Hello,

We build outdoor kitchens in masonry and want an Argentine grill to drop into them: an open box for a wood or charcoal fire, with a cooking grate that the cook raises and lowers over it. Our customers cook for parties of twenty or more. We expect to take about 300 a year.

Our recess is 1080 mm long and 650 mm from front to back, with a masonry floor that drains. The counter top is 300 mm above that floor, and the fire must be walled in to above the counter. Our hood begins 1150 mm above the recess floor, and nothing may reach it, moving parts included. Beyond one end of the recess there are 200 mm free for whatever the cook operates. The whole grill may weigh 170 kg.

We need at least 0.35 m² of cooking surface for 25 kg of food, wherever on it the food lies. All of that surface should come down to within 200 mm of where the fuel lies, and go up to at least 500 mm above it. It should stay at any height, in steps of no more than 10 mm. Raising a full load should take one hand and no more than 50 N. With nobody touching it, the lifting gear must hold 90 kg without slipping.

Fat should run off to where it can be collected, not into the flames. The cooking surface, the fat collector and whatever carries the fuel must come out without tools, in pieces of at most 5 kg. A fire is up to 10 kg of wood or charcoal. Some owners have their own spits, with round 12.7 mm journals, and want to lay them over the fire.

The grill stands in the rain all year. Nothing that touches food may be painted or plated.

The maker will be a general metalworking firm, with machining, forming, cutting, welding and finishing in house, and foundries, forges, platers and the usual trade catalogues to call on.

Regards

---

**What hangs, and what it asks**

The food is 25 kg. A steel grate of this area with its frame and a fat collector should weigh about 13 kg, and pans and fat add more, so I design for 45 kg hanging, or 441 N. The awkward case is all the food along one edge, 200 mm from the middle. The other hard conditions are rain, a fire directly under the moving parts, and 50 N at the hand.

**A fire inside masonry**

The recess takes a box 990 mm long and 610 mm wide. Base flanges of 40 mm at the ends bring the length to 1070 mm. At 320 mm high, the walls stand 20 mm above the counter.

Bare thin sheet would warp against the embers, so I line it with firebrick. Full bricks, 64 mm thick, would weigh about 150 kg and use up nearly the whole mass limit. Split bricks of 229 x 114 x 32 mm weigh 42 x 1.7 + 4 x 1.2 = 76 kg, and let the shell be 2 mm stainless 304. They stand dry. The rim has a 30 mm lip, and the wall bricks reach 8 mm up behind it, while the floor bricks hold their feet.

The floor lies 67 mm above the masonry on three folded stiffeners. Rain leaves through two 12 mm drains, kept open by cut brick corners.

The fuel lies on V slats of 2 mm sheet in notched bearers. Each slat is welded to one bearer only, so it can grow in the other. At the lowest setting the fat trough hangs beside the fire, so a folded 2 mm screen stands on that side of the fuel grate. It is 12 mm from the trough and rises 7 mm above its inner wall. The slats reach 180 mm from the middle on that side and 200 mm on the other, so that the fuel stays near the grate's high edge. With the screen, one grate would weigh about 8.4 kg, so I make two halves of 4.2 kg.

**Lifting with one hand**

Four ropes at the corners would hold a grate level but let it swing, and all four would need equal adjustment. I use two ropes, one at each end, and guide the grate on two fixed tubes. A portal over the firebox carries the guides and a winding shaft.

The drum decides the hand force. A 60 mm drum would be kind to a 3 mm rope, but 441 N x 31.5 mm is 13.9 Nm. With friction, that needs a grip radius of about 290 mm to stay at 50 N, and the grip would then meet the hood. So the rope winds on the bare 20 mm shaft: 441 N x 11.5 mm = 5.1 Nm. The 380 mm handwheel has its grip at 182 mm, which gives 28 N, or about 32 N with bush friction. The price is a bend of only 6.7 rope diameters, so the rope is a wearing part. A winding test must set when it is changed. Three turns stay on the shaft at the bottom, to relieve the bend at the cross hole.

One turn lifts 72 mm, and the full 430 mm takes six turns. A 20:1 worm gear could hold by itself, but would need about 120 turns. A ratchet does the holding. Its 16 teeth give steps of 72 / 16 = 4.5 mm. Teeth and pawl are undercut by 10 degrees, so the load draws the pawl in. The pawl's long tail returns it by weight, so it needs no spring.

If the cook lets go just before a click, the wheel runs back a tooth and strikes the pawl, with an estimated 136 Nm. A 5 mm hook and 8 mm teeth would bear about 180 Nm. The hook is 8 mm thick and the teeth 10 mm, which brings this to at least 180 x 10 / 8 = 225 Nm. The blow puts 136 / 10 x 280 N = 3.8 kN on the hook, 10 mm off the post. That would be up to 390 MPa in a 10 mm spigot, so the pawl stud's is 16 mm thick (95 MPa) and passes through both walls of the post. The outer wall then bears 3.8 x 39 / 28 = 5.3 kN on 16 x 2 mm, or 166 MPa. But a stiffer pawl is also struck harder, so this must be tested.

The shaft runs in bronze bushes, because stainless on stainless would gall. Even if one rope takes everything, its bending is at most 441 N x 68 mm = 30 Nm, about 60 MPa at the rope's cross hole.

**Guides that get hot**

The carrier is 860 mm long and grows 860 x 17.5e-6 x 430 = 6.5 mm at 450 °C. The sliders therefore have 5 mm of play at each end, but only 1.5 mm at each side. They are 205 mm long. With the food at one edge, the side force is 245 N x 200 / 205 = 239 N at top and bottom. The 38 kg of grate and food would jam only at a friction of 373 / (2 x 239) = 0.78.

The portal's foot stands on the firebox rim, 22 mm in from the wall's face. If one end takes everything, about 550 N, the rim sees 12 Nm. Under a foot 205 mm long, that would be 90 MPa in the 2 mm sheet. Food in a corner also rocks the foot, with 245 N x 200 mm = 49 Nm, and loads one end of it much harder. The same sum gives 90 x (1 + 6 x 49 / (550 x 0.205)) = 325 MPa there, past 304's yield of about 210. Foot and bar are therefore 400 mm long, with gussets almost to their ends, which gives 46 + 62 = 108 MPa. The lip stiffens the rim there, but this case must be tested. A tapped bar under the rim takes the foot's M8 bolts and spreads their pull.

**Where the fat goes**

Round bars would drop all the fat into the fire, and a solid plate would keep the fire from the meat. V channels do both jobs in part. There are 28 of them, 486 mm long at 29.6 mm pitch, with 4.5 mm gaps for heat and smoke. They fall 4.5 degrees into a trough that travels with the grate and holds about 1.6 litres. Fat that drips through the gaps would fall into the fire, so a small V channel, 11 mm wide, lies under each gap and drains into the same trough. Heat and smoke pass it on both sides, through 2.6 mm each.

All the channels in one piece would weigh about 8 kg, so they form two panels of 4 kg that lie loose in the carrier. The panel away from the wheel overlaps the other's last small channel, so it is lifted out first. The trough lifts 3 mm and slides off four pins.

**Making 300 a year**

No piece needs a die at this number. Walls, channels, slats, screens, sliders and trough are laser-cut and folded, with inside radii of at least the sheet's thickness. The portal, guides and carrier are stock box tube, sawn and TIG-welded in jigs. The bush seats are bored after welding, so that they line up. The shaft is bright bar at its stock size. Hub, bushes and pawl stud are turned, and the grip coil is wound from wire. Welded pieces are passivated, since bare seams would rust. Bricks, rope, hooks, thimbles, sleeves, collar, clevis and spring pins, and fasteners are bought.

**Putting it together**

The firebox is welded first. The wall bricks are swung in, top first behind the lip, and the floor bricks laid. The carrier gets its snap hooks and slides onto the guides from below; the lower stop screws then keep it there. The portal goes down onto the rim and is bolted. Shaft, collar, pawl and wheel follow, and a cross pin fixes the wheel. The ropes are drawn equally taut with the carrier on its lower stops, and their end sleeves swaged. Fuel grates, panels, trough and spit brackets go on last.

**Check against the brief**

- Recess: met, 1070 x 610 mm in 1080 x 650 mm.
- Wall above the counter: met, 320 mm against 300 mm.
- Hood: met. The grip's highest point is 850 + 193 = 1043 mm.
- Free end space: met. The grip reaches 138 mm past the recess.
- Mass: met, about 149 kg with bricks.
- Cooking surface: met, 824 x 486 mm = 0.40 m².
- Food load: met in the carrier. With all of it along the low rail, the rail sees about 45 MPa; with all of it on one end of the high rail, the end rail sees 265 N x 211 mm = 56 Nm beside its slider, about 80 MPa. At 450 °C, 304 yields at about 95 MPa. Not shown in the firebox rim: under the portal's foot it sees up to 108 MPa with food in a corner, and at 300 °C the yield is only about 110 MPa. This must still be tested with the rim hot, and the rim made thicker if it gets that warm.
- Height: met. The slope counts here: lowered, the high edge is 166 mm above the fuel slats, its corners, beyond the last slats, are up to 188 mm from them, and the low edge, beyond the screen, is 143 mm from their ends; raised, the low edge is 557 mm above them.
- Steps: met, 4.5 mm.
- Hand force: met with the food centred, 32 N. Not shown with it all at one edge: a slider friction of 0.3 gives about 42 N, but 0.52 gives 50 N, and dry stainless on stainless can exceed that. The friction must be measured, and the sliders lengthened if it is too high.
- Holding 90 kg: met by calculation while the pawl is in, at 883 N x 11.5 mm = 10 Nm, or about 280 N on one tooth. Missed while the grate is being lowered, as only the cook's hand holds it then. The load brake must hold the same 10 Nm when wet. Both are to be proved on the first unit.
- Fat: partly met. What lands in the channels is collected, and so is what drips through the gaps, at some cost in heat. A trial must show how much fat clings to the V channels' outsides and still drips.
- Cleaning: met, no tools, heaviest piece 4.2 kg.
- Fuel: open. 10 kg on one half of the fuel grate puts about 20 MPa in its bearers. Sag at red heat is to be tested, and the bearers made deeper if it shows.
- Spits: met, with 14 mm notches. The grate is wound up out of the way.
- Food contact: met. The steel is bare stainless 304.
- Rain: partly met. The drains stay open as long as ash is cleared from them. But frost can split soaked firebricks, so a frost-proof grade must be found, and 304 that has glowed can rust, so a used fuel grate must be tried in the rain.

Some weaknesses remain. Lowering is not safe yet: the cook eases the wheel up, lifts the pawl and restrains the wheel, and if he lets go with the pawl lifted, the grate falls. A self-acting load brake between wheel and ratchet must let it sink only while the wheel is turned, even in rain. It holds through the pawl, which must then stay in, with its tail out of the cook's reach. At the lowest setting only the screen parts the trough from the fire, so it must be emptied before searing and stray embers kept from under it. Forgotten fat can catch fire, so the screen must be tested with the trough full. The fuel grates lie loose: if one is pushed more than 12 mm toward the trough, its screen catches the trough on the way down and can lift it off its pins, spilling hot fat. Their ends must reach 80 mm further on that side, to 3 mm from the wall bricks, which brings each half to 4.4 kg. A new rope needs a hand swager.

**Open points**

The model below has no load brake yet, and the ends of its fuel grates are still short.

- Before release: load brake; longer fuel grate ends; frost-proof bricks; tests of pawl, feet, trough screen, dripping fat, rope, slider friction, and the fuel grate's sag and rust.

design.py (build123d, millimetres) builds the pieces and their assembly, and ends with product, the parts list, where each made piece names the folder of its shop programs. Its other words: bodies: what moves as one, the first standing still; joins: how the copies of a body hold; joints: a tree, each at 0 in the pose drawn; after: joints that move first; holds_by: the pair that keeps a setting, or hand, or load; stops: copies that meet at the end of a range; couples: gears, screws, belts and cables; followers: pushed along until they touch; cables: drawn only; order: each copy with the way it comes from, and how far; show: about six seconds of the product at work; carries: the load of its use; yearly: how many are made in a year; spec: the ratings, loads, sizes and flows of such a product. Part 1 of 2:

FILE: design.py
"""Argentine drop-in grill: a brick-lined firebox, and a V-channel grate that a handwheel winds up on two ropes."""
from math import cos, pi, radians, sin, tan

from build123d import *


THIN, SHEET, PLATE, HEAVY = 1.5, 2, 3, 5  # stock thicknesses
M5_CLEAR, M8_CLEAR, WASHER_T = 5.5, 9, 1.6
M8_LOCK_T, LOCKNUT_H = 2, 8  # DIN 25201 washer, ISO 7042 nut
BAR_W, BAR_T = 20, 8  # stock flat bar
EDGE, CORNER_R = 0.5, 3  # chamfer of turned pieces; sheet corners that a hand meets

# Firebox
BOX_W, BOX_L, BOX_H = 610, 990, 320
RIM, LIP, FLANGE, CORNER_GAP = 45, 30, 40, 0.2
RIM_NOTCH_W, RIM_NOTCH_DEPTH = 60, 12  # passes the guide and its slider
VENT_D, VENT_X, VENT_Z = 8, 278, 27
BRICK_L, BRICK_W, BRICK_T = 229, 114, 32  # standard split firebrick
BRICK_LAP, BRICK_TILT = 8, 26  # the wall bricks are swung in, and reach this far up behind the rim's lip
CUT_BRICK_W, CUT_BRICK_CORNER, BRICK_GAP = 80, 25, 1
DRAIN_D, DRAIN_X = 12, 31
STIFFENER_W, STIFFENER_L, STIFFENER_PITCH = 80, 590, 330
BRICK_Z = BOX_H - LIP + BRICK_LAP - BRICK_L
FLOOR_Z, HEARTH_Z = BRICK_Z - SHEET, BRICK_Z + BRICK_T

# Fuel grate, in two halves that lift out; the sizes are those of one half
FUEL_W, FUEL_L, FUEL_GAP, FUEL_END_W, BEARER_X, BEARER_H = 376, 408, 4, 50, 165, 20
SLATS, SLAT_PITCH, SLAT_L, SLAT_W, SLAT_BEND, SLAT_Z = 8, 43, 380, 36, 60, 14
SLAT_X, SCREEN_H, SCREEN_LIP = 10, 112, 15  # the slats are set off to one side, and have room to grow toward the screen
SLAT_YS = [(i + 0.5) * SLAT_PITCH for i in range(SLATS)]

# Portal
PORTAL_L, PORTAL_H = 976, 920
TUBE, POST_D, TUBE_WALL, TUBE_R = 50, 30, 2, 3
GUIDE_W, GUIDE_D, GUIDE_FROM, GUIDE_TO = 40, 20, 165, 825
LOW_STOP_Z, TOP_STOP_Z, STOP_D, SPACER_L = 182, 810, 13, 10  # M8 socket screws; the lower ones stand on spacers
FOOT_L, FOOT_BOLT_X, APRON, APRON_PLAY = 400, 160, 20, 1.5  # long enough for food in a corner
FOOT_BOLT_Y, FOOT_VENT_D = 480, 5
GUSSET_W, GUSSET_H, GUSSET_TOE, GUSSET_Y = 170, 58, 4, 463
POST_Y, POST_Z = (PORTAL_L - POST_D) / 2, BOX_H + PLATE
GUIDE_Y = POST_Y - (POST_D + GUIDE_D) / 2
SPIT_Z, SPIT_X, SPIT_NOTCH, SPIT_SCREWS = 435, -44, 14, 30
BRACKET_W, BRACKET_H, BRACKET_X = 82, 52, -23
RIVET_NUT_D, RIVET_NUT_L, RIVET_NUT_HEAD, RIVET_NUT_THREAD = 7, 12, 1, 7  # M5 flat-head rivet nut
STOP_NUT_D, STOP_NUT_L, STOP_NUT_HEAD, STOP_NUT_THREAD = 11, 16, 1.5, 10  # M8 flat-head rivet nut

# Winch; lengths along the shaft count outward from the wheel upright's outer face
SHAFT_D, SHAFT_Z, SHAFT_L, SHAFT_END = 20, 850, 1061, 66  # bright bar h9, used at its stock size
BUSH_BORE, MOUTH_D, END_PLAY = SHAFT_D + 0.2, SHAFT_D + 2, 0.5  # the mouths lead the shaft in
BUSH_SEAT, BUSH_PRESS, BUSH_FLANGE_D, BUSH_FLANGE_T = 25, 0.05, 31, 3
COLLAR_D, COLLAR_W = 32, 14  # DIN 705 A
ROPE_D, ROPE_HOLE_D, ROPE_MOUTH_D, ROPE_HOLE_Y, ROPE_STOP_D, ROPE_STOP_L = 3, 3.5, 8, 392, 7, 8
WIND_R = (SHAFT_D + ROPE_D) / 2
HUB_D, HUB_L, HUB_START = 30, 66.5, BUSH_FLANGE_T + END_PLAY
RATCHET_BORE, CROSS_PIN_D, CROSS_PIN_AT = 26, 5, 22  # a punch reaches the pin between ratchet and rim
WHEEL_D, WHEEL_W, WHEEL_AT, WHEEL_SEAM = 380, 40, 50, 0.1  # the seam in degrees
SPOKES, SPOKE_D, SPOKE_ANGLE, WELD_GAP = 5, 10, 49, 0.2
SPOKE_L = (WHEEL_D - HUB_D) / 2 - PLATE - WELD_GAP
GRIP_D, GRIP_L, GRIP_HEAD_D, GRIP_HEAD_T, GRIP_LAP, GRIP_ANGLE = 10, 142, 14, 3, 25, -55
COIL_WIRE, COIL_RISE = 2, 0.8  # rise: pitch over radius
COIL = [(2, 6), (0.5, 8), (11, 10), (0.5, 8), (2, 6)]  # turns, radius
TEETH, ROOT_R, TOOTH_FACE, UNDERCUT, ROOT_FILLET, CATCH_ANGLE = 16, 33, 7.5, 10, 1, -30
RATCHET_T, LEVER_T, LEVER_AT, THROAT_R = 10, 8, 6, 4
RATCHET_AT = LEVER_AT + (LEVER_T - RATCHET_T) / 2  # centred on the pawl
SPIGOT_D, SPIGOT_L = RATCHET_BORE - 0.2, RATCHET_AT + RATCHET_T - HUB_START
PIVOT_DROP, LEVER_L, LEVER_W, LEVER_TIP_W, LEVER_DROOP = 58, 303, 30, 22, 11
PIVOT_D, PIVOT_SEAT, PIVOT_COLLAR_D, PIVOT_L, PAWL_STOP_L = 12, 16, 24, 27, 40
STUD_JOURNAL_D, STUD_SPIGOT_D = PIVOT_D - 0.1, PIVOT_SEAT - 0.1
RELIEF_D, RELIEF_W = 6.2, 2.5
PIVOT_FROM, PIVOT_TO = LEVER_AT - END_PLAY, LEVER_AT + LEVER_T + END_PLAY

# Cooking grate: a carrier, and two panels of channels that lie loose in it
GRATE_Z, GRATE_W, SLOPE = 470, 486, 4.5
RAIL_W, RAIL_H, RAIL_WALL, RAIL_R = 15, 25, 1.5, 2
HIGH_RAIL_X = (GRATE_W - RAIL_W) / 2
LOW_RAIL_X, RAIL_VENT_D = -208, 3
CHANNELS, CHANNEL_PITCH, CHANNEL_W, GAP_CHANNEL_W, CHANNEL_BEND = 28, 29.6, 24, 10, 90
PANEL_BAR_H, PANEL_PLAY = 15, 2
SLIDER_PLAY, HEAT_PLAY = 1.5, 5  # on each side; at each end, as the carrier grows by up to 7 mm over the fire
SLIDER_LAP, SLIDER_UP, SLIDER_DOWN = 12, 125, 80  # long enough not to cock under food on one edge
FORK_W, FORK_DEPTH = 18, 20
SLIDER_FLANGE, SLIDER_L = PLATE + HEAT_PLAY + SLIDER_LAP, SLIDER_UP + SLIDER_DOWN
SLIDER_Y = GUIDE_Y - GUIDE_D / 2 - HEAT_PLAY - PLATE
GRATE_L = 2 * SLIDER_Y
PANEL_L = GRATE_L / 2 - RAIL_W - 2 * PANEL_PLAY
LUG_Z, LUG_REACH, LUG_R, LUG_FLARE, LUG_HOLE_D = 530, 15, 11, 30, 10
HOOK_WIRE, HOOK_BOW_R, HOOK_EYE_R, HOOK_FLARE = 5, 10, 6.5, 7  # DIN 5299 C snap hook, 5 x 50
HOOK_SPAN = (HOOK_BOW_R - HOOK_EYE_R) / sin(radians(HOOK_FLARE))
THIMBLE_D, THIMBLE_WALL, THIMBLE_FLARE, THIMBLE_LEG = 13, 1, 27, 12  # DIN 6899 B thimble for 3 mm rope
EYE_R = (THIMBLE_D + ROPE_D) / 2 + THIMBLE_WALL  # to the middle of the rope
FERRULE_Z, FERRULE_L = 607, 11
TROUGH_W, TROUGH_DEPTH, TROUGH_OUTER_H, TROUGH_INNER_H, TROUGH_EAR = 50, 64, 64, 42, 12
TROUGH_L = GRATE_L + 4
HANGER_X, HANGER_PITCH, HANGER_D, HANGER_L = -226, 20, 6, 22  # ISO 2341 clevis pins
SLOT_W, SLOT_LIFT = 7, 3
ROPE_X, ROPE_Y = -WIND_R, SLIDER_Y - LUG_REACH  # the ropes hang plumb
DROP = GRATE_Z - SLIDER_DOWN + FORK_DEPTH - (LOW_STOP_Z + STOP_D / 2)  # until the sliders' forks sit on the lower stops
RISE = TOP_STOP_Z - STOP_D / 2 - (GRATE_Z + SLIDER_UP)
LIFT_PER_DEGREE = 2 * pi * WIND_R / 360

BASE = (Align.CENTER, Align.CENTER, Align.MIN)
HUNG = (Align.CENTER, Align.CENTER, Align.MAX)
LOW_STOP, TOP_STOP = Pos(0, -GUIDE_D / 2, LOW_STOP_Z) * Rot(X=90), Pos(-GUIDE_W / 2, 0, TOP_STOP_Z) * Rot(Y=-90)  # on the guide


def polar(r, angle, x=0, y=0):
    return x + r * cos(radians(angle)), y + r * sin(radians(angle))


def row(count, pitch):
    return [(i - (count - 1) / 2) * pitch for i in range(count)]


def vee(width, bend, t):
    """Middle line of a V whose rounded keel stands on z = 0."""
    half = radians(bend / 2)
    keel = 2 * t - 1.5 * t / cos(half)
    x, z = polar(width / 2 / cos(half), bend / 2, y=keel)
    return [(-x, z), (0, keel), (x, z)]


def channel(width, left, right, t):
    """Middle line of a U, from its outside sizes."""
    x = (width - t) / 2
    return [(-x, left), (-x, t / 2), (x, t / 2), (x, right)]


# Middle lines of the folded sections
MID = SHEET / 2
RIM_FOLD = [(-MID, BOX_H - MID), (MID - RIM, BOX_H - MID), (MID - RIM, BOX_H - LIP)]
SIDE_FOLD = [(-MID, 0), *RIM_FOLD]
END_FOLD = [(FLANGE, MID), (-MID, MID), *RIM_FOLD]
FOOT_FOLD = [(GUIDE_Y + (GUIDE_D - BOX_L) / 2, BOX_H + PLATE / 2), (APRON_PLAY + PLATE / 2, BOX_H + PLATE / 2),
             (APRON_PLAY + PLATE / 2, BOX_H - APRON)]
STIFFENER_FOLD = channel(STIFFENER_W, FLOOR_Z, FLOOR_Z, SHEET)
SLAT_FOLD = vee(SLAT_W, SLAT_BEND, SHEET)
SCREEN_FOLD = [(MID, 0), (MID, SCREEN_H - MID), (SCREEN_LIP, SCREEN_H - MID)]
CHANNEL_FOLD = vee(CHANNEL_W, CHANNEL_BEND, THIN)
GAP_FOLD = vee(GAP_CHANNEL_W, CHANNEL_BEND, THIN)
SLIDER_FOLD = channel(GUIDE_W + 2 * (SLIDER_PLAY + PLATE), SLIDER_FLANGE, SLIDER_FLANGE, PLATE)
TROUGH_FOLD = channel(TROUGH_W, TROUGH_OUTER_H, TROUGH_INNER_H, THIN)


def bend_radius(t):
    return t if t < 3 else t + 1


def folded(fold, t):
    """Section of a sheet folded along a middle line."""
    with BuildSketch() as section:
        with BuildLine():
            FilletPolyline(*fold, radius=bend_radius(t) + t / 2)
        trace(line_width=t)
    return section.sketch


def folded_length(fold, t, length, rounded=()):
    """Along y, centred; the corners are rounded at the given ends of the middle line."""
    with BuildPart() as p:
        with BuildSketch(Plane.XZ):
            add(folded(fold, t))
        extrude(amount=length / 2, both=True)
        for x, z in rounded:
            fillet([p.edges().sort_by_distance((x, y, z))[0] for y in row(2, length)], CORNER_R)
    return p.part


def box_tube(w, h, wall, r, length, mitres=(), mate=0):
    """Tube along z, centred. A mitre at the upper (1) or lower (-1) end, for a tube of width mate, leaves the +x side long."""
    with BuildPart() as p:
        with BuildSketch():
            RectangleRounded(w, h, r)
            RectangleRounded(w - 2 * wall, h - 2 * wall, r - wall, mode=Mode.SUBTRACT)
        extrude(amount=length / 2, both=True)
        for end in mitres:
            split(bisect_by=Plane((w / 2, 0, end * length / 2), z_dir=(mate, 0, -end * w)))
    return p.part


def wall(fold, span, length, rounded=()):
    """Wall with its outer face on x = 0; the rim is mitred for a box side of this span, and relieved at both bends."""
    zone, corner = 2 * SHEET, span / 2 - CORNER_GAP
    with BuildPart() as p:
        add(folded_length(fold, SHEET, length, rounded))
        with BuildSketch(Plane.XY.offset(BOX_H)):
            knee = RIM - zone - 1.5 * SHEET
            Polygon((-zone, corner - zone), (-zone, span / 2), (-RIM, span / 2), (-RIM, corner - RIM),
                    (-knee - MID, corner - RIM), (-knee, corner - knee), align=None)
            mirror(about=Plane.XZ)
        extrude(amount=-LIP, mode=Mode.SUBTRACT)
        with Locations((0, corner, BOX_H), (0, -corner, BOX_H)):
            Box(2 * zone, 2 * zone, zone + SHEET, align=HUNG, mode=Mode.SUBTRACT)
    return p.part


def make_side_wall():
    return wall(SIDE_FOLD, BOX_L, BOX_L - 2 * SHEET)


def make_end_wall():
    with BuildPart() as p:
        add(wall(END_FOLD, BOX_W, BOX_W, rounded=END_FOLD[:1]))
        # Vents air the hollow under the floor; the portal's foot is bolted through the rim
        with Locations(Plane.YZ), Locations((VENT_X, VENT_Z), (-VENT_X, VENT_Z)):
            Hole(VENT_D / 2, SHEET)
        with Locations((FOOT_BOLT_Y - BOX_L / 2, 0, BOX_H)), GridLocations(0, 2 * FOOT_BOLT_X, 1, 2):
            Hole(M8_CLEAR / 2, SHEET)
        with Locations((-RIM, 0, BOX_H)):
            Box(2 * RIM_NOTCH_DEPTH, RIM_NOTCH_W, LIP, align=HUNG, mode=Mode.SUBTRACT)
    return p.part


def make_floor():
    with BuildPart() as p:
        with BuildSketch():
            Rectangle(BOX_W - 2 * SHEET, BOX_L - 2 * SHEET)
            with Locations((DRAIN_X, 0)), GridLocations(0, 2 * (BRICK_L + BRICK_GAP), 1, 2):  # open between the bricks' cut corners
                Circle(DRAIN_D / 2, mode=Mode.SUBTRACT)
        extrude(amount=SHEET)
    return p.part


def make_floor_stiffener():
    return folded_length(STIFFENER_FOLD, SHEET, STIFFENER_L)


def make_fuel_grate_end():
    with BuildPart() as p:
        with BuildSketch():
            RectangleRounded(FUEL_W, FUEL_END_W, 2)
        extrude(amount=PLATE)
    return p.part


def make_fuel_bearer():
    """A comb of plate, on edge. Each slat is welded into one bearer, and is free to grow in the other's notch."""
    slope = radians(SLAT_BEND / 2)
    keel = SLAT_Z - PLATE - 2 * SHEET * (1 / cos(slope) - 1)
    half = (BEARER_H - keel) / tan(slope)
    with BuildPart() as p:
        with BuildSketch() as s:
            with Locations((FUEL_GAP / 2, 0)):
                Rectangle(FUEL_L, BEARER_H, align=Align.MIN)
            with Locations([(y, 0) for y in SLAT_YS]):
                Polygon((0, keel), (half, BEARER_H), (-half, BEARER_H), align=None, mode=Mode.SUBTRACT)
            fillet(s.vertices().group_by(Axis.Y)[1], CORNER_R)
        extrude(amount=HEAVY / 2, both=True)
    return p.part


def make_fuel_slat():
    return folded_length(SLAT_FOLD, SHEET, SLAT_L)


def make_fuel_screen():
    """Parts the fire from the lowered trough; its lip points toward the fire."""
    return folded_length(SCREEN_FOLD, SHEET, FUEL_L, rounded=SCREEN_FOLD[2:])


def make_far_upright():
    """Heights as in the product; +x is the outer face."""
    with BuildPart() as p:
        with Locations((0, 0, (PORTAL_H + POST_Z) / 2)):
            add(box_tube(POST_D, TUBE, TUBE_WALL, TUBE_R, PORTAL_H - POST_Z, [1], TUBE))
        with Locations(Plane.YZ.offset(POST_D / 2)):
            with Locations((0, SHAFT_Z)):
                Hole(BUSH_SEAT / 2, POST_D)
            with Locations((0, SPIT_Z)), GridLocations(0, SPIT_SCREWS, 1, 2):
                Hole(RIVET_NUT_D / 2, TUBE_WALL)
    return p.part


def make_wheel_upright():
    with BuildPart() as p:
        add(make_far_upright())
        with Locations(Plane.YZ.offset(POST_D / 2)), Locations((0, SHAFT_Z - PIVOT_DROP)):
            Hole(PIVOT_SEAT / 2, POST_D)
    return p.part


def make_crossbar():
    return box_tube(TUBE, TUBE, TUBE_WALL, TUBE_R, PORTAL_L, [-1, 1], POST_D)


def make_guide():
    """Runs down the upright's inner face and on into the firebox; welded behind, at its top and under the foot."""
    with BuildPart() as p:
        with Locations((0, 0, (GUIDE_FROM + GUIDE_TO) / 2)):
            add(box_tube(GUIDE_W, GUIDE_D, TUBE_WALL, TUBE_R, GUIDE_TO - GUIDE_FROM))
        with Locations(LOW_STOP, TOP_STOP):
            Hole(STOP_NUT_D / 2, TUBE_WALL)
    return p.part


def make_foot_plate():
    """Lies on the end wall's rim, with an apron that laps the wall's outer face at x = 0."""
    with BuildPart() as p:
        add(folded_length(FOOT_FOLD, PLATE, FOOT_L, rounded=FOOT_FOLD[::2]))
        with Locations((POST_Y - BOX_L / 2, 0, POST_Z)):
            Hole(FOOT_VENT_D / 2)
        with Locations((FOOT_BOLT_Y - BOX_L / 2, 0, POST_Z)), GridLocations(0, 2 * FOOT_BOLT_X, 1, 2):
            Hole(M8_CLEAR / 2)
    return p.part


def make_gusset():
    with BuildPart() as p:
        with BuildSketch():
            Polygon((0, 0), (GUSSET_W, 0), (GUSSET_W, GUSSET_TOE), (GUSSET_TOE, GUSSET_H), (0, GUSSET_H), align=None)
        extrude(amount=PLATE / 2, both=True)
    return p.part


def make_spit_bracket():
    """The notch takes a spit's round journal of up to 12.7 mm (1/2 inch)."""
    with BuildPart() as p:
        with BuildSketch() as s:
            with Locations((BRACKET_X, 0)):
                Rectangle(BRACKET_W, BRACKET_H)
            heel, *corners = s.vertices().sort_by(lambda v: v.X + v.Y)
            fillet(corners, 4)
            fillet(s.vertices().sort_by_distance(heel)[0], 16)
            with Locations((SPIT_X, BRACKET_H / 2)):
                SlotCenterToCenter(BRACKET_H, SPIT_NOTCH, rotation=90, mode=Mode.SUBTRACT)
            fillet(s.vertices().sort_by_distance((SPIT_X, BRACKET_H / 2))[:2], 3)
            with GridLocations(0, SPIT_SCREWS, 1, 2):
                Circle(M5_CLEAR / 2, mode=Mode.SUBTRACT)
        extrude(amount=PLATE / 2, both=True)
    return p.part


def make_bush():  # pressed in; the hub or the collar keeps its flange captive
    with BuildPart() as p:
        Cylinder(BUSH_FLANGE_D / 2, BUSH_FLANGE_T, align=HUNG)
        Cylinder((BUSH_SEAT + BUSH_PRESS) / 2, POST_D, align=BASE)
        chamfer(p.edges().sort_by(Axis.Z)[-1], EDGE)
        with Locations(Pos(Z=POST_D), Pos(Z=-BUSH_FLANGE_T) * Rot(X=180)):
            CounterSinkHole(BUSH_BORE / 2, MOUTH_D / 2, counter_sink_angle=90)
    return p.part


def make_shaft():
    """Each rope leaves a cross hole by its wide mouth, and a swaged stop keeps its end on the other side."""
    with BuildPart() as p:
        with Locations((0, 0, SHAFT_END)):
            Cylinder(SHAFT_D / 2, SHAFT_L, align=HUNG)
        with Locations(Plane.XZ), Locations((0, CROSS_PIN_AT)):
            Hole(CROSS_PIN_D / 2)
        with Locations(Pos(0, SHAFT_D / 2, -PORTAL_L / 2) * Rot(X=-90)), GridLocations(0, 2 * ROPE_HOLE_Y, 1, 2):
            CounterSinkHole(ROPE_HOLE_D / 2, ROPE_MOUTH_D / 2, counter_sink_angle=90)
    return p.part


def make_hub():
    with BuildPart() as p:
        Cylinder(SPIGOT_D / 2, SPIGOT_L, align=BASE)
        with Locations((0, 0, SPIGOT_L)):
            Cylinder(HUB_D / 2, HUB_L - SPIGOT_L, align=BASE)
        ends = p.edges().sort_by(Axis.Z)
        chamfer([ends[0], ends[-1]], EDGE)
        with Locations(Rot(X=180)):
            CounterSinkHole(SHAFT_D / 2, MOUTH_D / 2, counter_sink_angle=90)  # H7
        with Locations(Plane.XZ), Locations((0, CROSS_PIN_AT - HUB_START)):
            Hole(CROSS_PIN_D / 2)
    return p.part


def tooth_face(along, angle, centre=(0, 0)):
    """A point on the undercut face of the tooth whose root lies at this angle."""
    return polar(along, angle + UNDERCUT, *polar(ROOT_R, angle, *centre))


def make_ratchet():
    with BuildPart() as p:
        with BuildSketch() as s:
            Polygon(*[tooth_face(along, i * 360 / TEETH) for i in range(TEETH) for along in (TOOTH_FACE, 0)], align=None)
            fillet(s.vertices().sort_by_distance((0, 0))[:TEETH], ROOT_FILLET)
            Circle(RATCHET_BORE / 2, mode=Mode.SUBTRACT)
        extrude(amount=RATCHET_T)
    return p.part


def rod(d, length):
    with BuildPart() as p:
        Cylinder(d / 2, length, align=BASE)
    return p.part

def make_spoke():
    return rod(SPOKE_D, SPOKE_L)


def make_wheel_rim():
    with BuildPart() as p:
        with BuildSketch(Plane.XZ), Locations(((WHEEL_D - PLATE) / 2, 0)):
            Rectangle(PLATE, WHEEL_W)
        revolve(axis=Axis.Z, revolution_arc=360 - WHEEL_SEAM)
    return p.part


def headed_pin(d, length, head_d, head_t):
    with BuildPart() as p:
        Cylinder(d / 2, length, align=HUNG)
        Cylinder(head_d / 2, head_t, align=BASE)
    return p.part


def make_grip_pin():
    return headed_pin(GRIP_D, GRIP_L, GRIP_HEAD_D, GRIP_HEAD_T)


def make_grip_coil():
    """An open coil that stays cool; its narrow end turns sit on the pin."""
    with BuildPart() as p:
        with BuildLine() as path:
            x, z, side = COIL[0][1], 0, 1
            for r in [r for turns, r in COIL for _ in range(int(2 * turns))]:
                half_turn = Helix(COIL_RISE * r, COIL_RISE * r / 2, r, mode=Mode.PRIVATE)
                add(half_turn.moved(Location((x - side * r, 0, z), 90 - 90 * side)))
                x, z, side = x - 2 * side * r, z + COIL_RISE * r / 2, -side
        with BuildSketch(Plane((COIL[0][1], 0, 0), z_dir=(0, 2 * pi, COIL_RISE))):
            Circle(COIL_WIRE / 2)
        sweep(path=path.wire(), is_frenet=True)
    return p.part


def make_pawl_lever():
    """The tail's weight lifts the hook into the ratchet, and the load on the undercut tooth draws it further in."""
    shaft, catch = polar(PIVOT_DROP, 90 - LEVER_DROOP), CATCH_ANGLE - LEVER_DROOP
    *back, throat = [polar(r, catch + a, *shaft) for r, a in [(73, -45), (76, -3), (60, 40), (45, -28)]]  # about the shaft
    nose = [*back, tooth_face(0, catch, shaft), tooth_face(2 * TOOTH_FACE, catch, shaft), throat]
    with BuildPart() as p:
        with BuildSketch() as s:
            tail = [(0, LEVER_W / 2), (-LEVER_L / 2, LEVER_W / 2), (-LEVER_L, LEVER_TIP_W / 2)]
            Polygon(*nose, *tail, *[(x, -y) for x, y in reversed(tail)], align=None)
            fillet([s.vertices().sort_by_distance(c)[0] for c in nose[:3]], 10)
            fillet(s.vertices().sort_by_distance(nose[3])[0], ROOT_FILLET)
            fillet(s.vertices().sort_by_distance(nose[4])[0], THROAT_R)
            fillet(s.vertices().group_by(Axis.X)[0], 4)
            Circle(PIVOT_D / 2, mode=Mode.SUBTRACT)
        extrude(amount=LEVER_T)
    return p.part

def make_pawl_stud():
    steps = [(STUD_SPIGOT_D, END_PLAY - POST_D, 0), (PIVOT_COLLAR_D, 0, PIVOT_FROM), (STUD_JOURNAL_D, PIVOT_FROM, PIVOT_TO),
             (RELIEF_D, PIVOT_TO, PIVOT_TO + RELIEF_W), (8, PIVOT_TO + RELIEF_W, PIVOT_L)]  # the last is M8
    with BuildPart() as p:
        for d, start, end in steps:
            with Locations((0, 0, start)):
                Cylinder(d / 2, end - start, align=BASE)
        chamfer(p.edges().sort_by(Axis.Z)[-1], 1)
    return p.part


def make_pawl_stop():  # meets the lifted lever when it lies level, with the hook clear of the teeth
    with BuildPart() as p:
        Box(BAR_W, BAR_T, PAWL_STOP_L, align=HUNG)
    return p.part


def make_slider():
    """A channel that runs on the guide; the fork in its lower end, at +y, lands on the stop."""
    with BuildPart() as p:
        add(folded_length(SLIDER_FOLD, PLATE, SLIDER_L, rounded=SLIDER_FOLD[::3]))
        with BuildSketch(), Locations((0, SLIDER_L / 2)):
            SlotOverall(2 * FORK_DEPTH, FORK_W, rotation=90)
        extrude(amount=PLATE, mode=Mode.SUBTRACT)
    return p.part


def make_backing_bar():  # tacked under the rim; takes the foot's bolts and spreads their pull
    with BuildPart() as p:
        Box(BAR_W, BAR_T, FOOT_L)
        with Locations(Plane.XZ), GridLocations(0, 2 * FOOT_BOLT_X, 1, 2):
            Hole(8 / 2)  # M8
    return p.part


def make_lug():
    with BuildPart() as p:
        with BuildSketch():
            with BuildLine():
                nose = CenterArc((0, 0), LUG_R, 90 + LUG_FLARE, 180 - 2 * LUG_FLARE)
                root = LUG_R / cos(radians(LUG_FLARE)) + LUG_REACH * tan(radians(LUG_FLARE))
                Polyline(nose @ 1, (LUG_REACH, -root), (LUG_REACH, root), nose @ 0)
            make_face()
            Circle(LUG_HOLE_D / 2, mode=Mode.SUBTRACT)
        extrude(amount=PLATE / 2, both=True)
    return p.part


def rail(length, mitres=()):
    return box_tube(RAIL_W, RAIL_H, RAIL_WALL, RAIL_R, length, mitres, RAIL_W)


def make_end_rail():
    with BuildPart() as p:
        add(rail(GRATE_W, [1]))
        with Locations(Plane.YZ), Locations((0, HANGER_X)), GridLocations(0, HANGER_PITCH, 1, 2):
            Hole(HANGER_D / 2)
    return p.part


def make_rail_cap():  # shuts the end rail against fat and wash water
    with BuildPart() as p:
        with BuildSketch():
            RectangleRounded(RAIL_W, RAIL_H, RAIL_R)
        extrude(amount=THIN)
    return p.part


def vented_rail(length, mitres=()):
    with BuildPart() as p:
        add(rail(length, mitres))
        with Locations(Plane.XZ.offset(RAIL_H / 2)):
            Hole(RAIL_VENT_D / 2, RAIL_WALL)
    return p.part


def make_high_rail():
    return vented_rail(GRATE_L, [-1, 1])


def make_low_rail():
    return vented_rail(GRATE_L - 2 * RAIL_W)


def make_panel_bar():  # ties a panel's channels together, and drops between the carrier's rails
    with BuildPart() as p:
        Box(PLATE, PANEL_BAR_H, PANEL_L)
    return p.part


def make_v_channel():
    return folded_length(CHANNEL_FOLD, THIN, GRATE_W, rounded=CHANNEL_FOLD[::2])


def make_gap_channel():  # catches what drips between two V channels
    return folded_length(GAP_FOLD, THIN, GRATE_W, rounded=GAP_FOLD[::2])


def make_trough():
    return folded_length(TROUGH_FOLD, THIN, TROUGH_L)


def make_trough_end():
    """Slides along its slot onto two pins, and drops into a seat on each, so that the trough can't swing."""
    with BuildPart() as p:
        with BuildSketch():
            with Locations((0, (TROUGH_EAR - TROUGH_DEPTH) / 2)):
                RectangleRounded(TROUGH_W, TROUGH_EAR + TROUGH_DEPTH, 2 * THIN)
            with Locations(Rot(Z=SLOPE)):
                with Locations(((TROUGH_W - HANGER_PITCH) / 2, -SLOT_LIFT)):
                    SlotCenterToCenter(TROUGH_W, SLOT_W, mode=Mode.SUBTRACT)
                seat = SLOT_LIFT - (SLOT_W - HANGER_D) / 2
                with Locations((0, seat / 2 - SLOT_LIFT)), GridLocations(HANGER_PITCH, 0, 2, 1):
                    SlotCenterToCenter(seat, SLOT_W, rotation=90, mode=Mode.SUBTRACT)
        extrude(amount=THIN / 2, both=True)
    return p.part


# Bought parts
def make_brick(width, corner=0):
    with BuildPart() as p:
        Box(width, BRICK_L, BRICK_T, align=BASE)
        if corner:
            chamfer(p.edges().filter_by(Axis.Z).sort_by_distance((width, BRICK_L, 0))[0], corner)
    return p.part


def make_hex_bolt(d, length, flats, head):
    with BuildPart() as p:
        with BuildSketch():
            RegularPolygon(flats / 2, 6, major_radius=False)
        extrude(amount=head)
        Cylinder(d / 2, length, align=HUNG)
    return p.part


def make_nut(d, flats, height):
    with BuildPart() as p:
        with BuildSketch():
            RegularPolygon(flats / 2, 6, major_radius=False)
        extrude(amount=height)
        Hole(d / 2)
    return p.part


def make_ring(bore, d, height):
    with BuildPart() as p:
        Cylinder(d / 2, height, align=BASE)
        Hole(bore / 2)
    return p.part


def make_collar():
    with BuildPart() as p:
        Cylinder(COLLAR_D / 2, COLLAR_W)
        chamfer(p.edges().filter_by(GeomType.CIRCLE), EDGE)
        Hole(SHAFT_D / 2)
        with Locations(Plane.XZ):
            Cylinder(6 / 2, COLLAR_D, align=BASE, mode=Mode.SUBTRACT)  # M6
    return p.part


def make_socket_screw(d, length, head_d, head, edge, key, socket):
    with BuildPart() as p:
        add(headed_pin(d, length, head_d, head))
        fillet(p.edges().sort_by(Axis.Z)[-1], edge)
        with BuildSketch(Plane.XY.offset(head)):
            RegularPolygon(key / 2, 6, major_radius=False)
        extrude(amount=-socket, mode=Mode.SUBTRACT)
    return p.part


def make_set_screw(d, length, key):
    with BuildPart() as p:
        Cylinder(d / 2, length, align=HUNG)
        chamfer(p.edges().sort_by(Axis.Z)[0], d / 10)
        with BuildSketch():
            RegularPolygon(key / 2, 6, major_radius=False)
        extrude(amount=-key, mode=Mode.SUBTRACT)
    return p.part


def make_snap_hook():
    """The origin is the centre of the wide bow; the gate shuts the +x side."""
    with BuildPart() as p:
        with BuildLine(Plane.XZ):
            bow = CenterArc((0, 0), HOOK_BOW_R, HOOK_FLARE, -180 - 2 * HOOK_FLARE)
            eye = CenterArc((0, HOOK_SPAN), HOOK_EYE_R, HOOK_FLARE, 180 - 2 * HOOK_FLARE)
            Line(bow @ 1, eye @ 1)
        with BuildSketch(Plane.XY.rotated((0, -HOOK_FLARE, 0))), Locations((HOOK_BOW_R, 0)):
            Circle(HOOK_WIRE / 2)
        sweep()
    return p.part


def make_thimble():
    """The origin is the centre of its round end; the rope lies in its groove."""
    with BuildPart() as p:
        with BuildLine(Plane.XZ):
            bow = CenterArc((0, 0), EYE_R, 180 - THIMBLE_FLARE, 180 + 2 * THIMBLE_FLARE)
            PolarLine(bow @ 0, THIMBLE_LEG, 90 - THIMBLE_FLARE)
            leg = PolarLine(bow @ 1, THIMBLE_LEG, 90 + THIMBLE_FLARE)
        with BuildSketch(Plane.XY.rotated((0, -THIMBLE_FLARE, 0)).offset(leg.length)), Locations((EYE_R, 0)):
            Circle(ROPE_D / 2 + THIMBLE_WALL)
            Circle(ROPE_D / 2, mode=Mode.SUBTRACT)
            Rectangle(EYE_R, EYE_R, align=(Align.MIN, Align.CENTER), mode=Mode.SUBTRACT)
        sweep()
    return p.part


def make_ferrule():
    """Swaged round both legs of the rope's eye."""
    with BuildPart() as p:
        with BuildSketch():
            SlotOverall(3 * ROPE_D, 2 * ROPE_D)
            SlotOverall(2 * ROPE_D, ROPE_D, mode=Mode.SUBTRACT)
        extrude(amount=FERRULE_L / 2, both=True)
    return p.part


def make_rivet_nut(thread, d, length, head_d, head, tapped):  # without the bulge that setting raises behind the wall
    with BuildPart() as p:
        add(headed_pin(d, length, head_d, head))
        with Locations((0, 0, head)):
            CounterBoreHole(thread / 2, (thread + 0.5) / 2, head + length - tapped)
    return p.part


# Places
ENDS = [Rot(Z=180), Rot(Z=0)]  # what is placed at the far end (+y): its copy at the wheel end, then itself
STAND = Rot(X=90)  # stands a flat piece up, facing the wheel end
END_WALLS = [e * Pos(Y=BOX_L / 2) * Rot(Z=90) for e in ENDS]
WINCH = Pos(0, -PORTAL_L / 2, SHAFT_Z) * STAND
PIVOT = WINCH * Pos(Y=-PIVOT_DROP)
GRIP = WINCH * Rot(Z=GRIP_ANGLE) * Pos((WHEEL_D - GRIP_D) / 2 - PLATE, 0, WHEEL_AT + WHEEL_W / 2)
COLLAR = WINCH * Pos(Z=-PORTAL_L - HUB_START - COLLAR_W / 2)  # sets the shaft's end play
CARRIER = Pos(Z=GRATE_Z) * Rot(Y=-SLOPE)
END_RAIL_PLACES = [CARRIER * Pos(Y=s * (GRATE_L - RAIL_W) / 2) * Rot(0, 90, s * 90) for s in (-1, 1)]
PANEL_BARS = [CARRIER * Pos(x + s * ((RAIL_W + PLATE) / 2 + PANEL_PLAY), y, (RAIL_H - PANEL_BAR_H) / 2) * STAND
              for y in row(2, PANEL_L + 2 * PANEL_PLAY) for x, s in [(LOW_RAIL_X, 1), (HIGH_RAIL_X, -1)]]
HANGER_PINS = [CARRIER * Pos(X=HANGER_X + x) * e * Pos(Y=GRATE_L / 2 - RAIL_W + HANGER_L) * Rot(X=-90)
               for e in ENDS for x in row(2, HANGER_PITCH)]
HANGER = Pos((CARRIER * Pos(X=HANGER_X)).position)
FOOT_BOLTS = [e * Pos(s * FOOT_BOLT_X, FOOT_BOLT_Y, POST_Z) for e in ENDS for s in (-1, 1)]
BRACKET_SCREWS = [e * Pos(0, PORTAL_L / 2, SPIT_Z + z) * Rot(X=-90) for e in ENDS for z in row(2, SPIT_SCREWS)]
GUIDES = [e * Pos(Y=GUIDE_Y) for e in ENDS]
HANGS = [Pos(ROPE_X, y) for y in row(2, 2 * ROPE_Y)]
HOOK_Z = LUG_Z + (LUG_HOLE_D - HOOK_WIRE) / 2 + HOOK_BOW_R - 0.15  # the bow bears on both edges of the lug's hole
THIMBLE_Z = HOOK_Z + HOOK_SPAN + HOOK_EYE_R + (THIMBLE_D - HOOK_WIRE) / 2
BRICK_ROWS = row(4, BRICK_L + BRICK_GAP)
WALL_BRICKS = [Rot(Z=turn) * Pos(x, span / 2 - SHEET, BRICK_Z + BRICK_L / 2) * STAND
               for turn, span, count in [(0, BOX_L, 5), (180, BOX_L, 5), (90, BOX_W, 8), (270, BOX_W, 8)]
               for x in row(count, BRICK_W + BRICK_GAP)]
FLOOR_BRICKS = [Pos(s * ((CUT_BRICK_W - BRICK_W) / 2 + i * (BRICK_W + BRICK_GAP)), y, BRICK_Z)
                for s in (-1, 1) for y in BRICK_ROWS for i in (1, 2)]
# Every other narrow brick is turned over, so that two cut corners meet over each drain
NARROW_BRICKS = [Pos(0, y, z) * Rot(X=turn) for y, (z, turn) in zip(BRICK_ROWS, 2 * [(BRICK_Z, 0), (HEARTH_Z, 180)])]

if __name__ == "__main__":
    side_wall, end_wall, stiffener = make_side_wall(), make_end_wall(), make_floor_stiffener()
    brick, cut_brick = make_brick(BRICK_W), make_brick(CUT_BRICK_W, CUT_BRICK_CORNER)
    fuel_end, bearer, slat = make_fuel_grate_end(), make_fuel_bearer(), make_fuel_slat()
    screen, gap_channel = make_fuel_screen(), make_gap_channel()
    foot, gusset, bracket, bush = make_foot_plate(), make_gusset(), make_spit_bracket(), make_bush()
    guide, spoke, slider, lug = make_guide(), make_spoke(), make_slider(), make_lug()
    end_rail, rail_cap, panel_bar = make_end_rail(), make_rail_cap(), make_panel_bar()
    v_channel, trough_end, backing_bar = make_v_channel(), make_trough_end(), make_backing_bar()
    foot_bolt, foot_washer = make_hex_bolt(8, 16, 13, 5.3), make_ring(8.7, 13.5, M8_LOCK_T)
    bracket_screw = make_socket_screw(5, 16, 9.5, 2.75, 2.35, 3, 2)
    low_screw, top_screw = [make_socket_screw(8, length, STOP_D, 8, 0.8, 6, 4) for length in (25, 16)]
    rivet_nut = make_rivet_nut(5, RIVET_NUT_D, RIVET_NUT_L, 10, RIVET_NUT_HEAD, RIVET_NUT_THREAD)
    stop_nut = make_rivet_nut(8, STOP_NUT_D, STOP_NUT_L, 15, STOP_NUT_HEAD, STOP_NUT_THREAD)
    hanger_pin, spacer = headed_pin(HANGER_D, HANGER_L, 10, 2), make_ring(8.4, STOP_D, SPACER_L)
    hook, gate = make_snap_hook(), rod(HOOK_WIRE, HOOK_SPAN * cos(radians(HOOK_FLARE)))
    thimble, ferrule, rope_stop = make_thimble(), make_ferrule(), make_ring(ROPE_D, ROPE_STOP_D, ROPE_STOP_L)
    assembly = Compound(children=[
        Pos(Z=FLOOR_Z) * make_floor(),  # Floor-1
        *[Pos(Y=y) * Rot(Z=90) * stiffener for y in row(3, STIFFENER_PITCH)],  # Floor stiffener
        *[e * Pos(X=BOX_W / 2) * side_wall for e in ENDS],  # Side wall
        *[place * end_wall for place in END_WALLS],  # End wall
        *[place * brick for place in WALL_BRICKS],  # Wall brick
        *[place * brick for place in FLOOR_BRICKS],  # Floor brick
        *[place * cut_brick for place in NARROW_BRICKS],  # Narrow brick
        *[e * Pos(0, (FUEL_GAP + FUEL_L) / 2 + y, HEARTH_Z) * fuel_end for e in ENDS for y in row(2, FUEL_L - FUEL_END_W)],  # Fuel grate end
        *[e * Pos(x, 0, HEARTH_Z + PLATE) * Rot(Z=90) * STAND * bearer for e in ENDS for x in row(2, 2 * BEARER_X)],  # Fuel bearer
        *[Pos(X=SLAT_X) * e * Pos(0, y, HEARTH_Z + SLAT_Z) * Rot(Z=90) * slat for e in ENDS for y in SLAT_YS],  # Fuel slat
        *[Pos(-FUEL_W / 2, y, HEARTH_Z + PLATE) * screen for y in row(2, FUEL_GAP + FUEL_L)],  # Fuel screen
        Pos(Y=-POST_Y) * Rot(Z=-90) * make_wheel_upright(),  # Wheel upright-1
        Pos(Y=POST_Y) * Rot(Z=90) * make_far_upright(),  # Far upright-1
        Pos(Z=PORTAL_H - TUBE / 2) * STAND * Rot(Z=90) * make_crossbar(),  # Crossbar-1
        *[place * guide for place in GUIDES],  # Guide
        *[place * stop * stop_nut for place in GUIDES for stop in (LOW_STOP, TOP_STOP)],  # Stop nut
        *[place * LOW_STOP * Pos(Z=STOP_NUT_HEAD) * spacer for place in GUIDES],  # Spacer
        *[place * LOW_STOP * Pos(Z=STOP_NUT_HEAD + SPACER_L) * low_screw for place in GUIDES],  # Low stop screw
        *[place * TOP_STOP * Pos(Z=STOP_NUT_HEAD) * top_screw for place in GUIDES],  # Top stop screw
        *[place * foot for place in END_WALLS],  # Foot plate
        *[e * Pos(0, GUSSET_Y + PLATE / 2, POST_Z) * side * Pos(X=TUBE / 2) * STAND * gusset for e in ENDS for side in ENDS],  # Gusset
        *[place * Pos(Z=M8_LOCK_T) * foot_bolt for place in FOOT_BOLTS],  # Foot bolt
        *[place * foot_washer for place in FOOT_BOLTS],  # Foot washer
        *[e * Pos(0, FOOT_BOLT_Y, BOX_H - SHEET - BAR_T / 2) * Rot(0, 90, 90) * backing_bar for e in ENDS],  # Backing bar
        *[place * rivet_nut for place in BRACKET_SCREWS],  # Rivet nut
        *[Pos(0, y, SPIT_Z) * STAND * bracket for y in row(2, PORTAL_L + 2 * RIVET_NUT_HEAD + PLATE)],  # Spit bracket
        *[place * Pos(Z=RIVET_NUT_HEAD + PLATE) * bracket_screw for place in BRACKET_SCREWS],  # Bracket screw
        *[e * Pos(0, PORTAL_L / 2, SHAFT_Z) * STAND * bush for e in ENDS],  # Bush
        WINCH * make_shaft(),  # Shaft-1
        COLLAR * make_collar(),  # Collar-1
        COLLAR * Pos(Y=-SHAFT_D / 2 - 8) * STAND * make_set_screw(6, 8, 3),  # Set screw-1
        *[e * Pos(0, ROPE_HOLE_Y, SHAFT_Z - SHAFT_D / 2 - ROPE_STOP_L) * rope_stop for e in ENDS],  # Rope stop
        WINCH * Pos(Z=HUB_START) * make_hub(),  # Hub-1
        WINCH * Pos(0, HUB_D / 2, CROSS_PIN_AT) * STAND * make_ring(3, CROSS_PIN_D, HUB_D),  # Cross pin-1
        WINCH * Pos(Z=RATCHET_AT) * Rot(Z=CATCH_ANGLE) * make_ratchet(),  # Ratchet-1

        *[WINCH * Rot(Z=SPOKE_ANGLE + i * 360 / SPOKES) * Pos(HUB_D / 2, 0, WHEEL_AT) * Rot(Y=90) * spoke
          for i in range(SPOKES)],  # Spoke
        WINCH * Pos(Z=WHEEL_AT) * Rot(Z=SPOKE_ANGLE + 360 / SPOKES) * make_wheel_rim(),  # Wheel rim-1
        GRIP * Pos(Z=GRIP_L - GRIP_LAP) * make_grip_pin(),  # Grip pin-1
        GRIP * Pos(Z=COIL_WIRE) * make_grip_coil(),  # Grip coil-1
        PIVOT * make_pawl_stud(),  # Pawl stud-1
        PIVOT * Pos(Z=LEVER_AT) * Rot(Z=LEVER_DROOP) * make_pawl_lever(),  # Pawl lever-1
        PIVOT * Pos(Z=PIVOT_TO) * make_ring(8.4, 16, WASHER_T),  # Pawl washer-1
        PIVOT * Pos(Z=PIVOT_TO + WASHER_T) * make_nut(8, 13, LOCKNUT_H),  # Pawl nut-1
        PIVOT * Pos(-(TUBE + BAR_W) / 2, (LEVER_W + BAR_T) / 2, PIVOT_TO + 2 * END_PLAY) * make_pawl_stop(),  # Pawl stop-1
        *[e * Pos(0, SLIDER_Y, GRATE_Z + SLIDER_UP - SLIDER_L / 2) * Rot(X=-90) * slider for e in ENDS],  # Slider
        *[hang * e * Pos(Z=LUG_Z) * Rot(Z=90) * STAND * lug for hang, e in zip(HANGS, ENDS)],  # Lug
        *[place * end_rail for place in END_RAIL_PLACES],  # End rail
        *[place * Pos(Z=-GRATE_W / 2 - THIN) * rail_cap for place in END_RAIL_PLACES],  # Rail cap
        CARRIER * Pos(X=HIGH_RAIL_X) * STAND * make_high_rail(),  # High rail-1
        CARRIER * Pos(X=LOW_RAIL_X) * STAND * make_low_rail(),  # Low rail-1
        *[CARRIER * Pos(0, y - CHANNEL_PITCH / 4, RAIL_H / 2) * Rot(Z=90) * v_channel for y in row(CHANNELS, CHANNEL_PITCH)],  # V channel
        *[CARRIER * Pos(0, y + CHANNEL_PITCH / 4, RAIL_H / 2) * Rot(Z=90) * gap_channel for y in row(CHANNELS, CHANNEL_PITCH)],  # Gap channel
        *[place * panel_bar for place in PANEL_BARS],  # Panel bar
        *[place * hanger_pin for place in HANGER_PINS],  # Hanger pin
        HANGER * Pos(Z=-TROUGH_DEPTH) * make_trough(),  # Trough-1
        *[HANGER * Pos(Y=y) * STAND * trough_end for y in row(2, TROUGH_L + THIN)],  # Trough end
        *[hang * Pos(Z=HOOK_Z) * hook for hang in HANGS],  # Snap hook
        *[hang * Pos(Z=HOOK_Z) * Rot(Y=-HOOK_FLARE) * Pos(X=HOOK_BOW_R) * gate for hang in HANGS],  # Hook gate
        *[hang * Pos(Z=THIMBLE_Z) * Rot(Z=90) * thimble for hang in HANGS],  # Thimble
        *[hang * Pos(Z=FERRULE_Z) * Rot(Z=90) * ferrule for hang in HANGS],  # Rope ferrule
    ])


def copies(name, last, first=1):
    return [f"{name}-{i}" for i in range(first, last + 1)]

def of_end(i, name, count):
    """The copies at the wheel end (1) or the far end (2), where each end has this many."""
    return copies(name, i * count, (i - 1) * count + 1)


def joined(how, these, those):
    return [[a, b, how] for a in these for b in those]


def put(names, *path):
    """A step of assembly; the path leads from the place outward."""
    return {"put": [names] if isinstance(names, str) else names, **({"path": path} if path else {})}


def toward_middle(place):
    return [-place.position.X / 4, -place.position.Y / 4, 0]


def along_slope(x, z=0):
    return (Rot(Y=-SLOPE) * Pos(x, 0, z)).position


def stand_brick(i, place):
    """Its top goes up behind the rim's lip, and its foot is swung to the wall."""
    swing = {"at": (place * Pos(Y=BRICK_L / 2)).position, "axis": place.x_axis.direction, "angle": -BRICK_TILT}
    down = [0, 0, 0.5 - BRICK_L * (1 - cos(radians(BRICK_TILT)))]
    return {**put(f"Wall brick-{i}", down, place.z_axis.direction * BRICK_T * 2, toward_middle(place), OUT_OF_BOX), "turn": swing}


def rope(end):
    """One rope: through the shaft, its turns along it (three stay on at the bottom stop), its fall, and the eye round the thimble."""
    first, quarters = ROPE_HOLE_Y + ROPE_STOP_D / 2, 25
    wound = [["winch", [0, end * ROPE_HOLE_Y, SHAFT_Z + z], [0, 0, 1]] for z in (-SHAFT_D / 2 - ROPE_STOP_L, SHAFT_D / 4)]
    for i in (0.4, *range(1, quarters + 1)):
        x, z = polar(WIND_R, 90 + 90 * i)
        wound.append(["winch", [x, end * (first + i * ROPE_D / 4), SHAFT_Z + z], [-z, 0, x]])
    # The point where the rope leaves the shaft is given to the frame, which the rope does not touch
    fall = [["frame", wound[-1][1], [0, 0, -1]], ["grate", [ROPE_X, end * (ROPE_Y - ROPE_D / 2), FERRULE_Z], [0, 0, -1]]]
    for angle in (180 - THIMBLE_FLARE, 225, 270, 315, THIMBLE_FLARE):
        y, z = polar(EYE_R, angle)
        fall.append(["grate", [ROPE_X, end * (ROPE_Y + y), THIMBLE_Z + z], [0, -end * z, y]])
    fall.append(["grate", [ROPE_X, end * (ROPE_Y + ROPE_D / 2), FERRULE_Z], [0, 0, 1]])
    return {"d": ROPE_D, "finish": "stainless steel", "through": wound + fall}  # 7x19, breaks at 5 kN


def clip_hook(i, end, carrier):
    """The thimble, and then the carrier's lug, go in through the snap hook's gate."""
    gate = {"aside": {f"Hook gate-{i}": [0, -end * 2 * LUG_R, 0]}}
    eye = {"at": [ROPE_X, end * ROPE_Y, HOOK_Z + HOOK_SPAN], "axis": [0, 1, 0], "angle": 90 - HOOK_FLARE}
    bow = {"at": [ROPE_X, end * ROPE_Y, HOOK_Z], "axis": [0, -1, 0], "angle": 90}
    return {"group": f"hooked carrier {i}", "steps": [
        put([f"Snap hook-{i}", f"Hook gate-{i}"]), {**put(f"Thimble-{i}", [0, 0, -HOOK_SPAN / 2], RIGHT), **gate, "turn": eye},
        {**put(carrier, [0, 0, HOOK_SPAN / 2], RIGHT), **gate, "turn": bow}]}


def female_thread(d, pitch, start, end):
    return {**STAINLESS, "threads": [{"male": False, "d": d, "pitch": pitch, "from": start, "to": end}]}


STAINLESS = {"material": "stainless steel 304", "finish": "stainless steel"}
FIRECLAY = {"material": "fireclay", "finish": "#9a6a48 paint"}  # the bricks are bare fireclay of this colour
MADE = ["Floor", "Floor stiffener", "Side wall", "End wall", "Fuel grate end", "Fuel bearer", "Fuel slat", "Wheel upright",
        "Far upright", "Crossbar", "Guide", "Foot plate", "Gusset", "Spit bracket", "Shaft", "Hub", "Ratchet", "Spoke",
        "Wheel rim", "Grip pin", "Grip coil", "Pawl stud", "Pawl lever", "Slider", "Lug", "End rail", "Rail cap",
        "High rail", "Low rail", "Panel bar", "Backing bar", "Pawl stop", "V channel", "Trough", "Trough end",
        "Fuel screen", "Gap channel"]
BOUGHT = {"Foot bolt": "ISO4017 M8x16", "Foot washer": "wedge lock washer DIN 25201 M8", "Pawl washer": "ISO7089 M8",
          "Low stop screw": "ISO4762 M8x25", "Top stop screw": "ISO4762 M8x16", "Spacer": "round spacer 8.4 x 13 x 10",
          "Bracket screw": "ISO7380 M5x16", "Set screw": "ISO4026 M6x8",
          "Cross pin": "spring pin ISO 8752 5 x 30",  # drawn as fitted, without its slit
          "Hanger pin": "clevis pin ISO 2341 A 6 x 22",
          "Snap hook": "snap hook DIN 5299 C 5 x 50", "Hook gate": "snap hook DIN 5299 C 5 x 50",
          "Thimble": "thimble DIN 6899 B for 3 mm wire rope",
          "Rope ferrule": "swaged oval sleeve for 3 mm wire rope", "Rope stop": "swaged stop sleeve for 3 mm wire rope"}
UPRIGHTS, END_RAILS, LONG_RAILS = ["Wheel upright-1", "Far upright-1"], copies("End rail", 2), ["High rail-1", "Low rail-1"]
UP, DOWN, NEAR, FAR, LEFT, RIGHT = [0, 0, 60], [0, 0, -40], [0, -80, 0], [0, 80, 0], [-80, 0, 0], [80, 0, 0]
OUT_OF_BOX = [0, 0, BOX_H]

product = {
    "name": "Argentine grill",
    "yearly": 300,
    "pieces": {
        **{name: {"folder": name.lower().replace(" ", "_"), **STAINLESS} for name in MADE},
        "Bush": {"folder": "bush", "material": "phosphor bronze", "finish": "bronze"},
        **{name: {"bought": standard, **STAINLESS} for name, standard in BOUGHT.items()},
        "Collar": {"bought": "shaft collar DIN 705 A 20", **female_thread(6, 1, [0, -COLLAR_D / 2, 0], [0, -SHAFT_D / 2, 0])},
        "Pawl nut": {"bought": "all-metal locknut ISO 7042 M8", **female_thread(8, 1.25, [0, 0, 0], [0, 0, LOCKNUT_H])},
        "Rivet nut": {"bought": "flat-head rivet nut M5",
                      **female_thread(5, 0.8, [0, 0, RIVET_NUT_THREAD - RIVET_NUT_L], [0, 0, -RIVET_NUT_L])},
        "Stop nut": {"bought": "flat-head rivet nut M8",
                     **female_thread(8, 1.25, [0, 0, STOP_NUT_THREAD - STOP_NUT_L], [0, 0, -STOP_NUT_L])},
        "Wall brick": {"bought": "split firebrick 229 x 114 x 32", "grams": 1700, **FIRECLAY},
        "Floor brick": {"bought": "split firebrick 229 x 114 x 32", "grams": 1700, **FIRECLAY},
        "Narrow brick": {"bought": "split firebrick, wet-sawn to 229 x 80 x 32, less one corner", "grams": 1200, **FIRECLAY},
    },
    "bodies": {
        "frame": [],
        "winch": ["Shaft-1", "Hub-1", "Cross pin-1", "Ratchet-1", "Wheel rim-1", "Grip pin-1", "Grip coil-1", "Collar-1",
                  "Set screw-1", *copies("Spoke", SPOKES), *copies("Rope stop", 2)],
        "pawl": ["Pawl lever-1"],
        # The snap hooks can swing a little on their lugs
        "grate": [*END_RAILS, *LONG_RAILS, "Trough-1", *copies("V channel", CHANNELS), *copies("Gap channel", CHANNELS),
                  *copies("Panel bar", 4), *copies("Hanger pin", 4),
                  *[c for name in ("Slider", "Lug", "Rail cap", "Trough end", "Snap hook", "Hook gate", "Thimble", "Rope ferrule")
                    for c in copies(name, 2)]],
    },
    "joins": [  # all welds are TIG
        *joined("weld", ["Floor-1"], copies("Floor stiffener", 3) + copies("Side wall", 2) + copies("End wall", 2)),
        *joined("weld", copies("Side wall", 2), copies("End wall", 2)),
        *joined("rests", copies("Wall brick", 26) + copies("Floor brick", 16) + copies("Narrow brick", 4), ["Floor-1"]),
        *[[f"Fuel grate end-{i}", f"Floor brick-{n + side}", "rests"] for i, n in enumerate((4, 2, 6, 8), 1) for side in (0, 8)],
        *joined("weld", copies("Spoke", SPOKES), ["Hub-1", "Wheel rim-1"]),
        *joined("weld", ["Grip pin-1"], ["Wheel rim-1", "Grip coil-1"]),
        *joined("weld", END_RAILS, LONG_RAILS),
        *joined("rests", copies("V channel", CHANNELS) + copies("Gap channel", CHANNELS), LONG_RAILS),
        ["Ratchet-1", "Hub-1", "weld"], ["Cross pin-1", "Hub-1", "press"], ["Cross pin-1", "Shaft-1", "press"],
        *joined("weld", ["Pawl stud-1", "Pawl stop-1"], ["Wheel upright-1"]),
        *[join for i, upright in enumerate(UPRIGHTS, 1) for join in [
            [f"Backing bar-{i}", f"End wall-{i}", "weld"],
            *joined("weld", of_end(i, "Fuel grate end", 2), [*of_end(i, "Fuel bearer", 2), f"Fuel screen-{i}"]),
            *joined("weld", of_end(i, "Fuel slat", SLATS), [f"Fuel bearer-{2 * i}"]),
            *joined("weld", [upright], ["Crossbar-1", f"Foot plate-{i}"]),
            *joined("weld", [f"Guide-{i}", *of_end(i, "Gusset", 2)], [upright, f"Foot plate-{i}"]),
            [f"Bush-{i}", upright, "press"], *joined("linked", [f"Snap hook-{i}"], [f"Lug-{i}", f"Thimble-{i}"]),
            *joined("crimp", of_end(i, "Rivet nut", 2), [upright]), *joined("crimp", of_end(i, "Stop nut", 2), [f"Guide-{i}"]),
            *joined("weld", [f"Slider-{i}", f"Rail cap-{i}", *of_end(i, "Hanger pin", 2)], [f"End rail-{i}"]),
            *joined("weld", of_end(i, "V channel", CHANNELS // 2), of_end(i, "Panel bar", 2)),
            *joined("weld", of_end(i, "Gap channel", CHANNELS // 2), of_end(i, "Panel bar", 2)),
            [f"Lug-{i}", f"Slider-{i}", "weld"], [f"Trough end-{i}", "Trough-1", "weld"],
            *joined("rests", [f"Trough end-{i}"], of_end(i, "Hanger pin", 2))]],
    ],
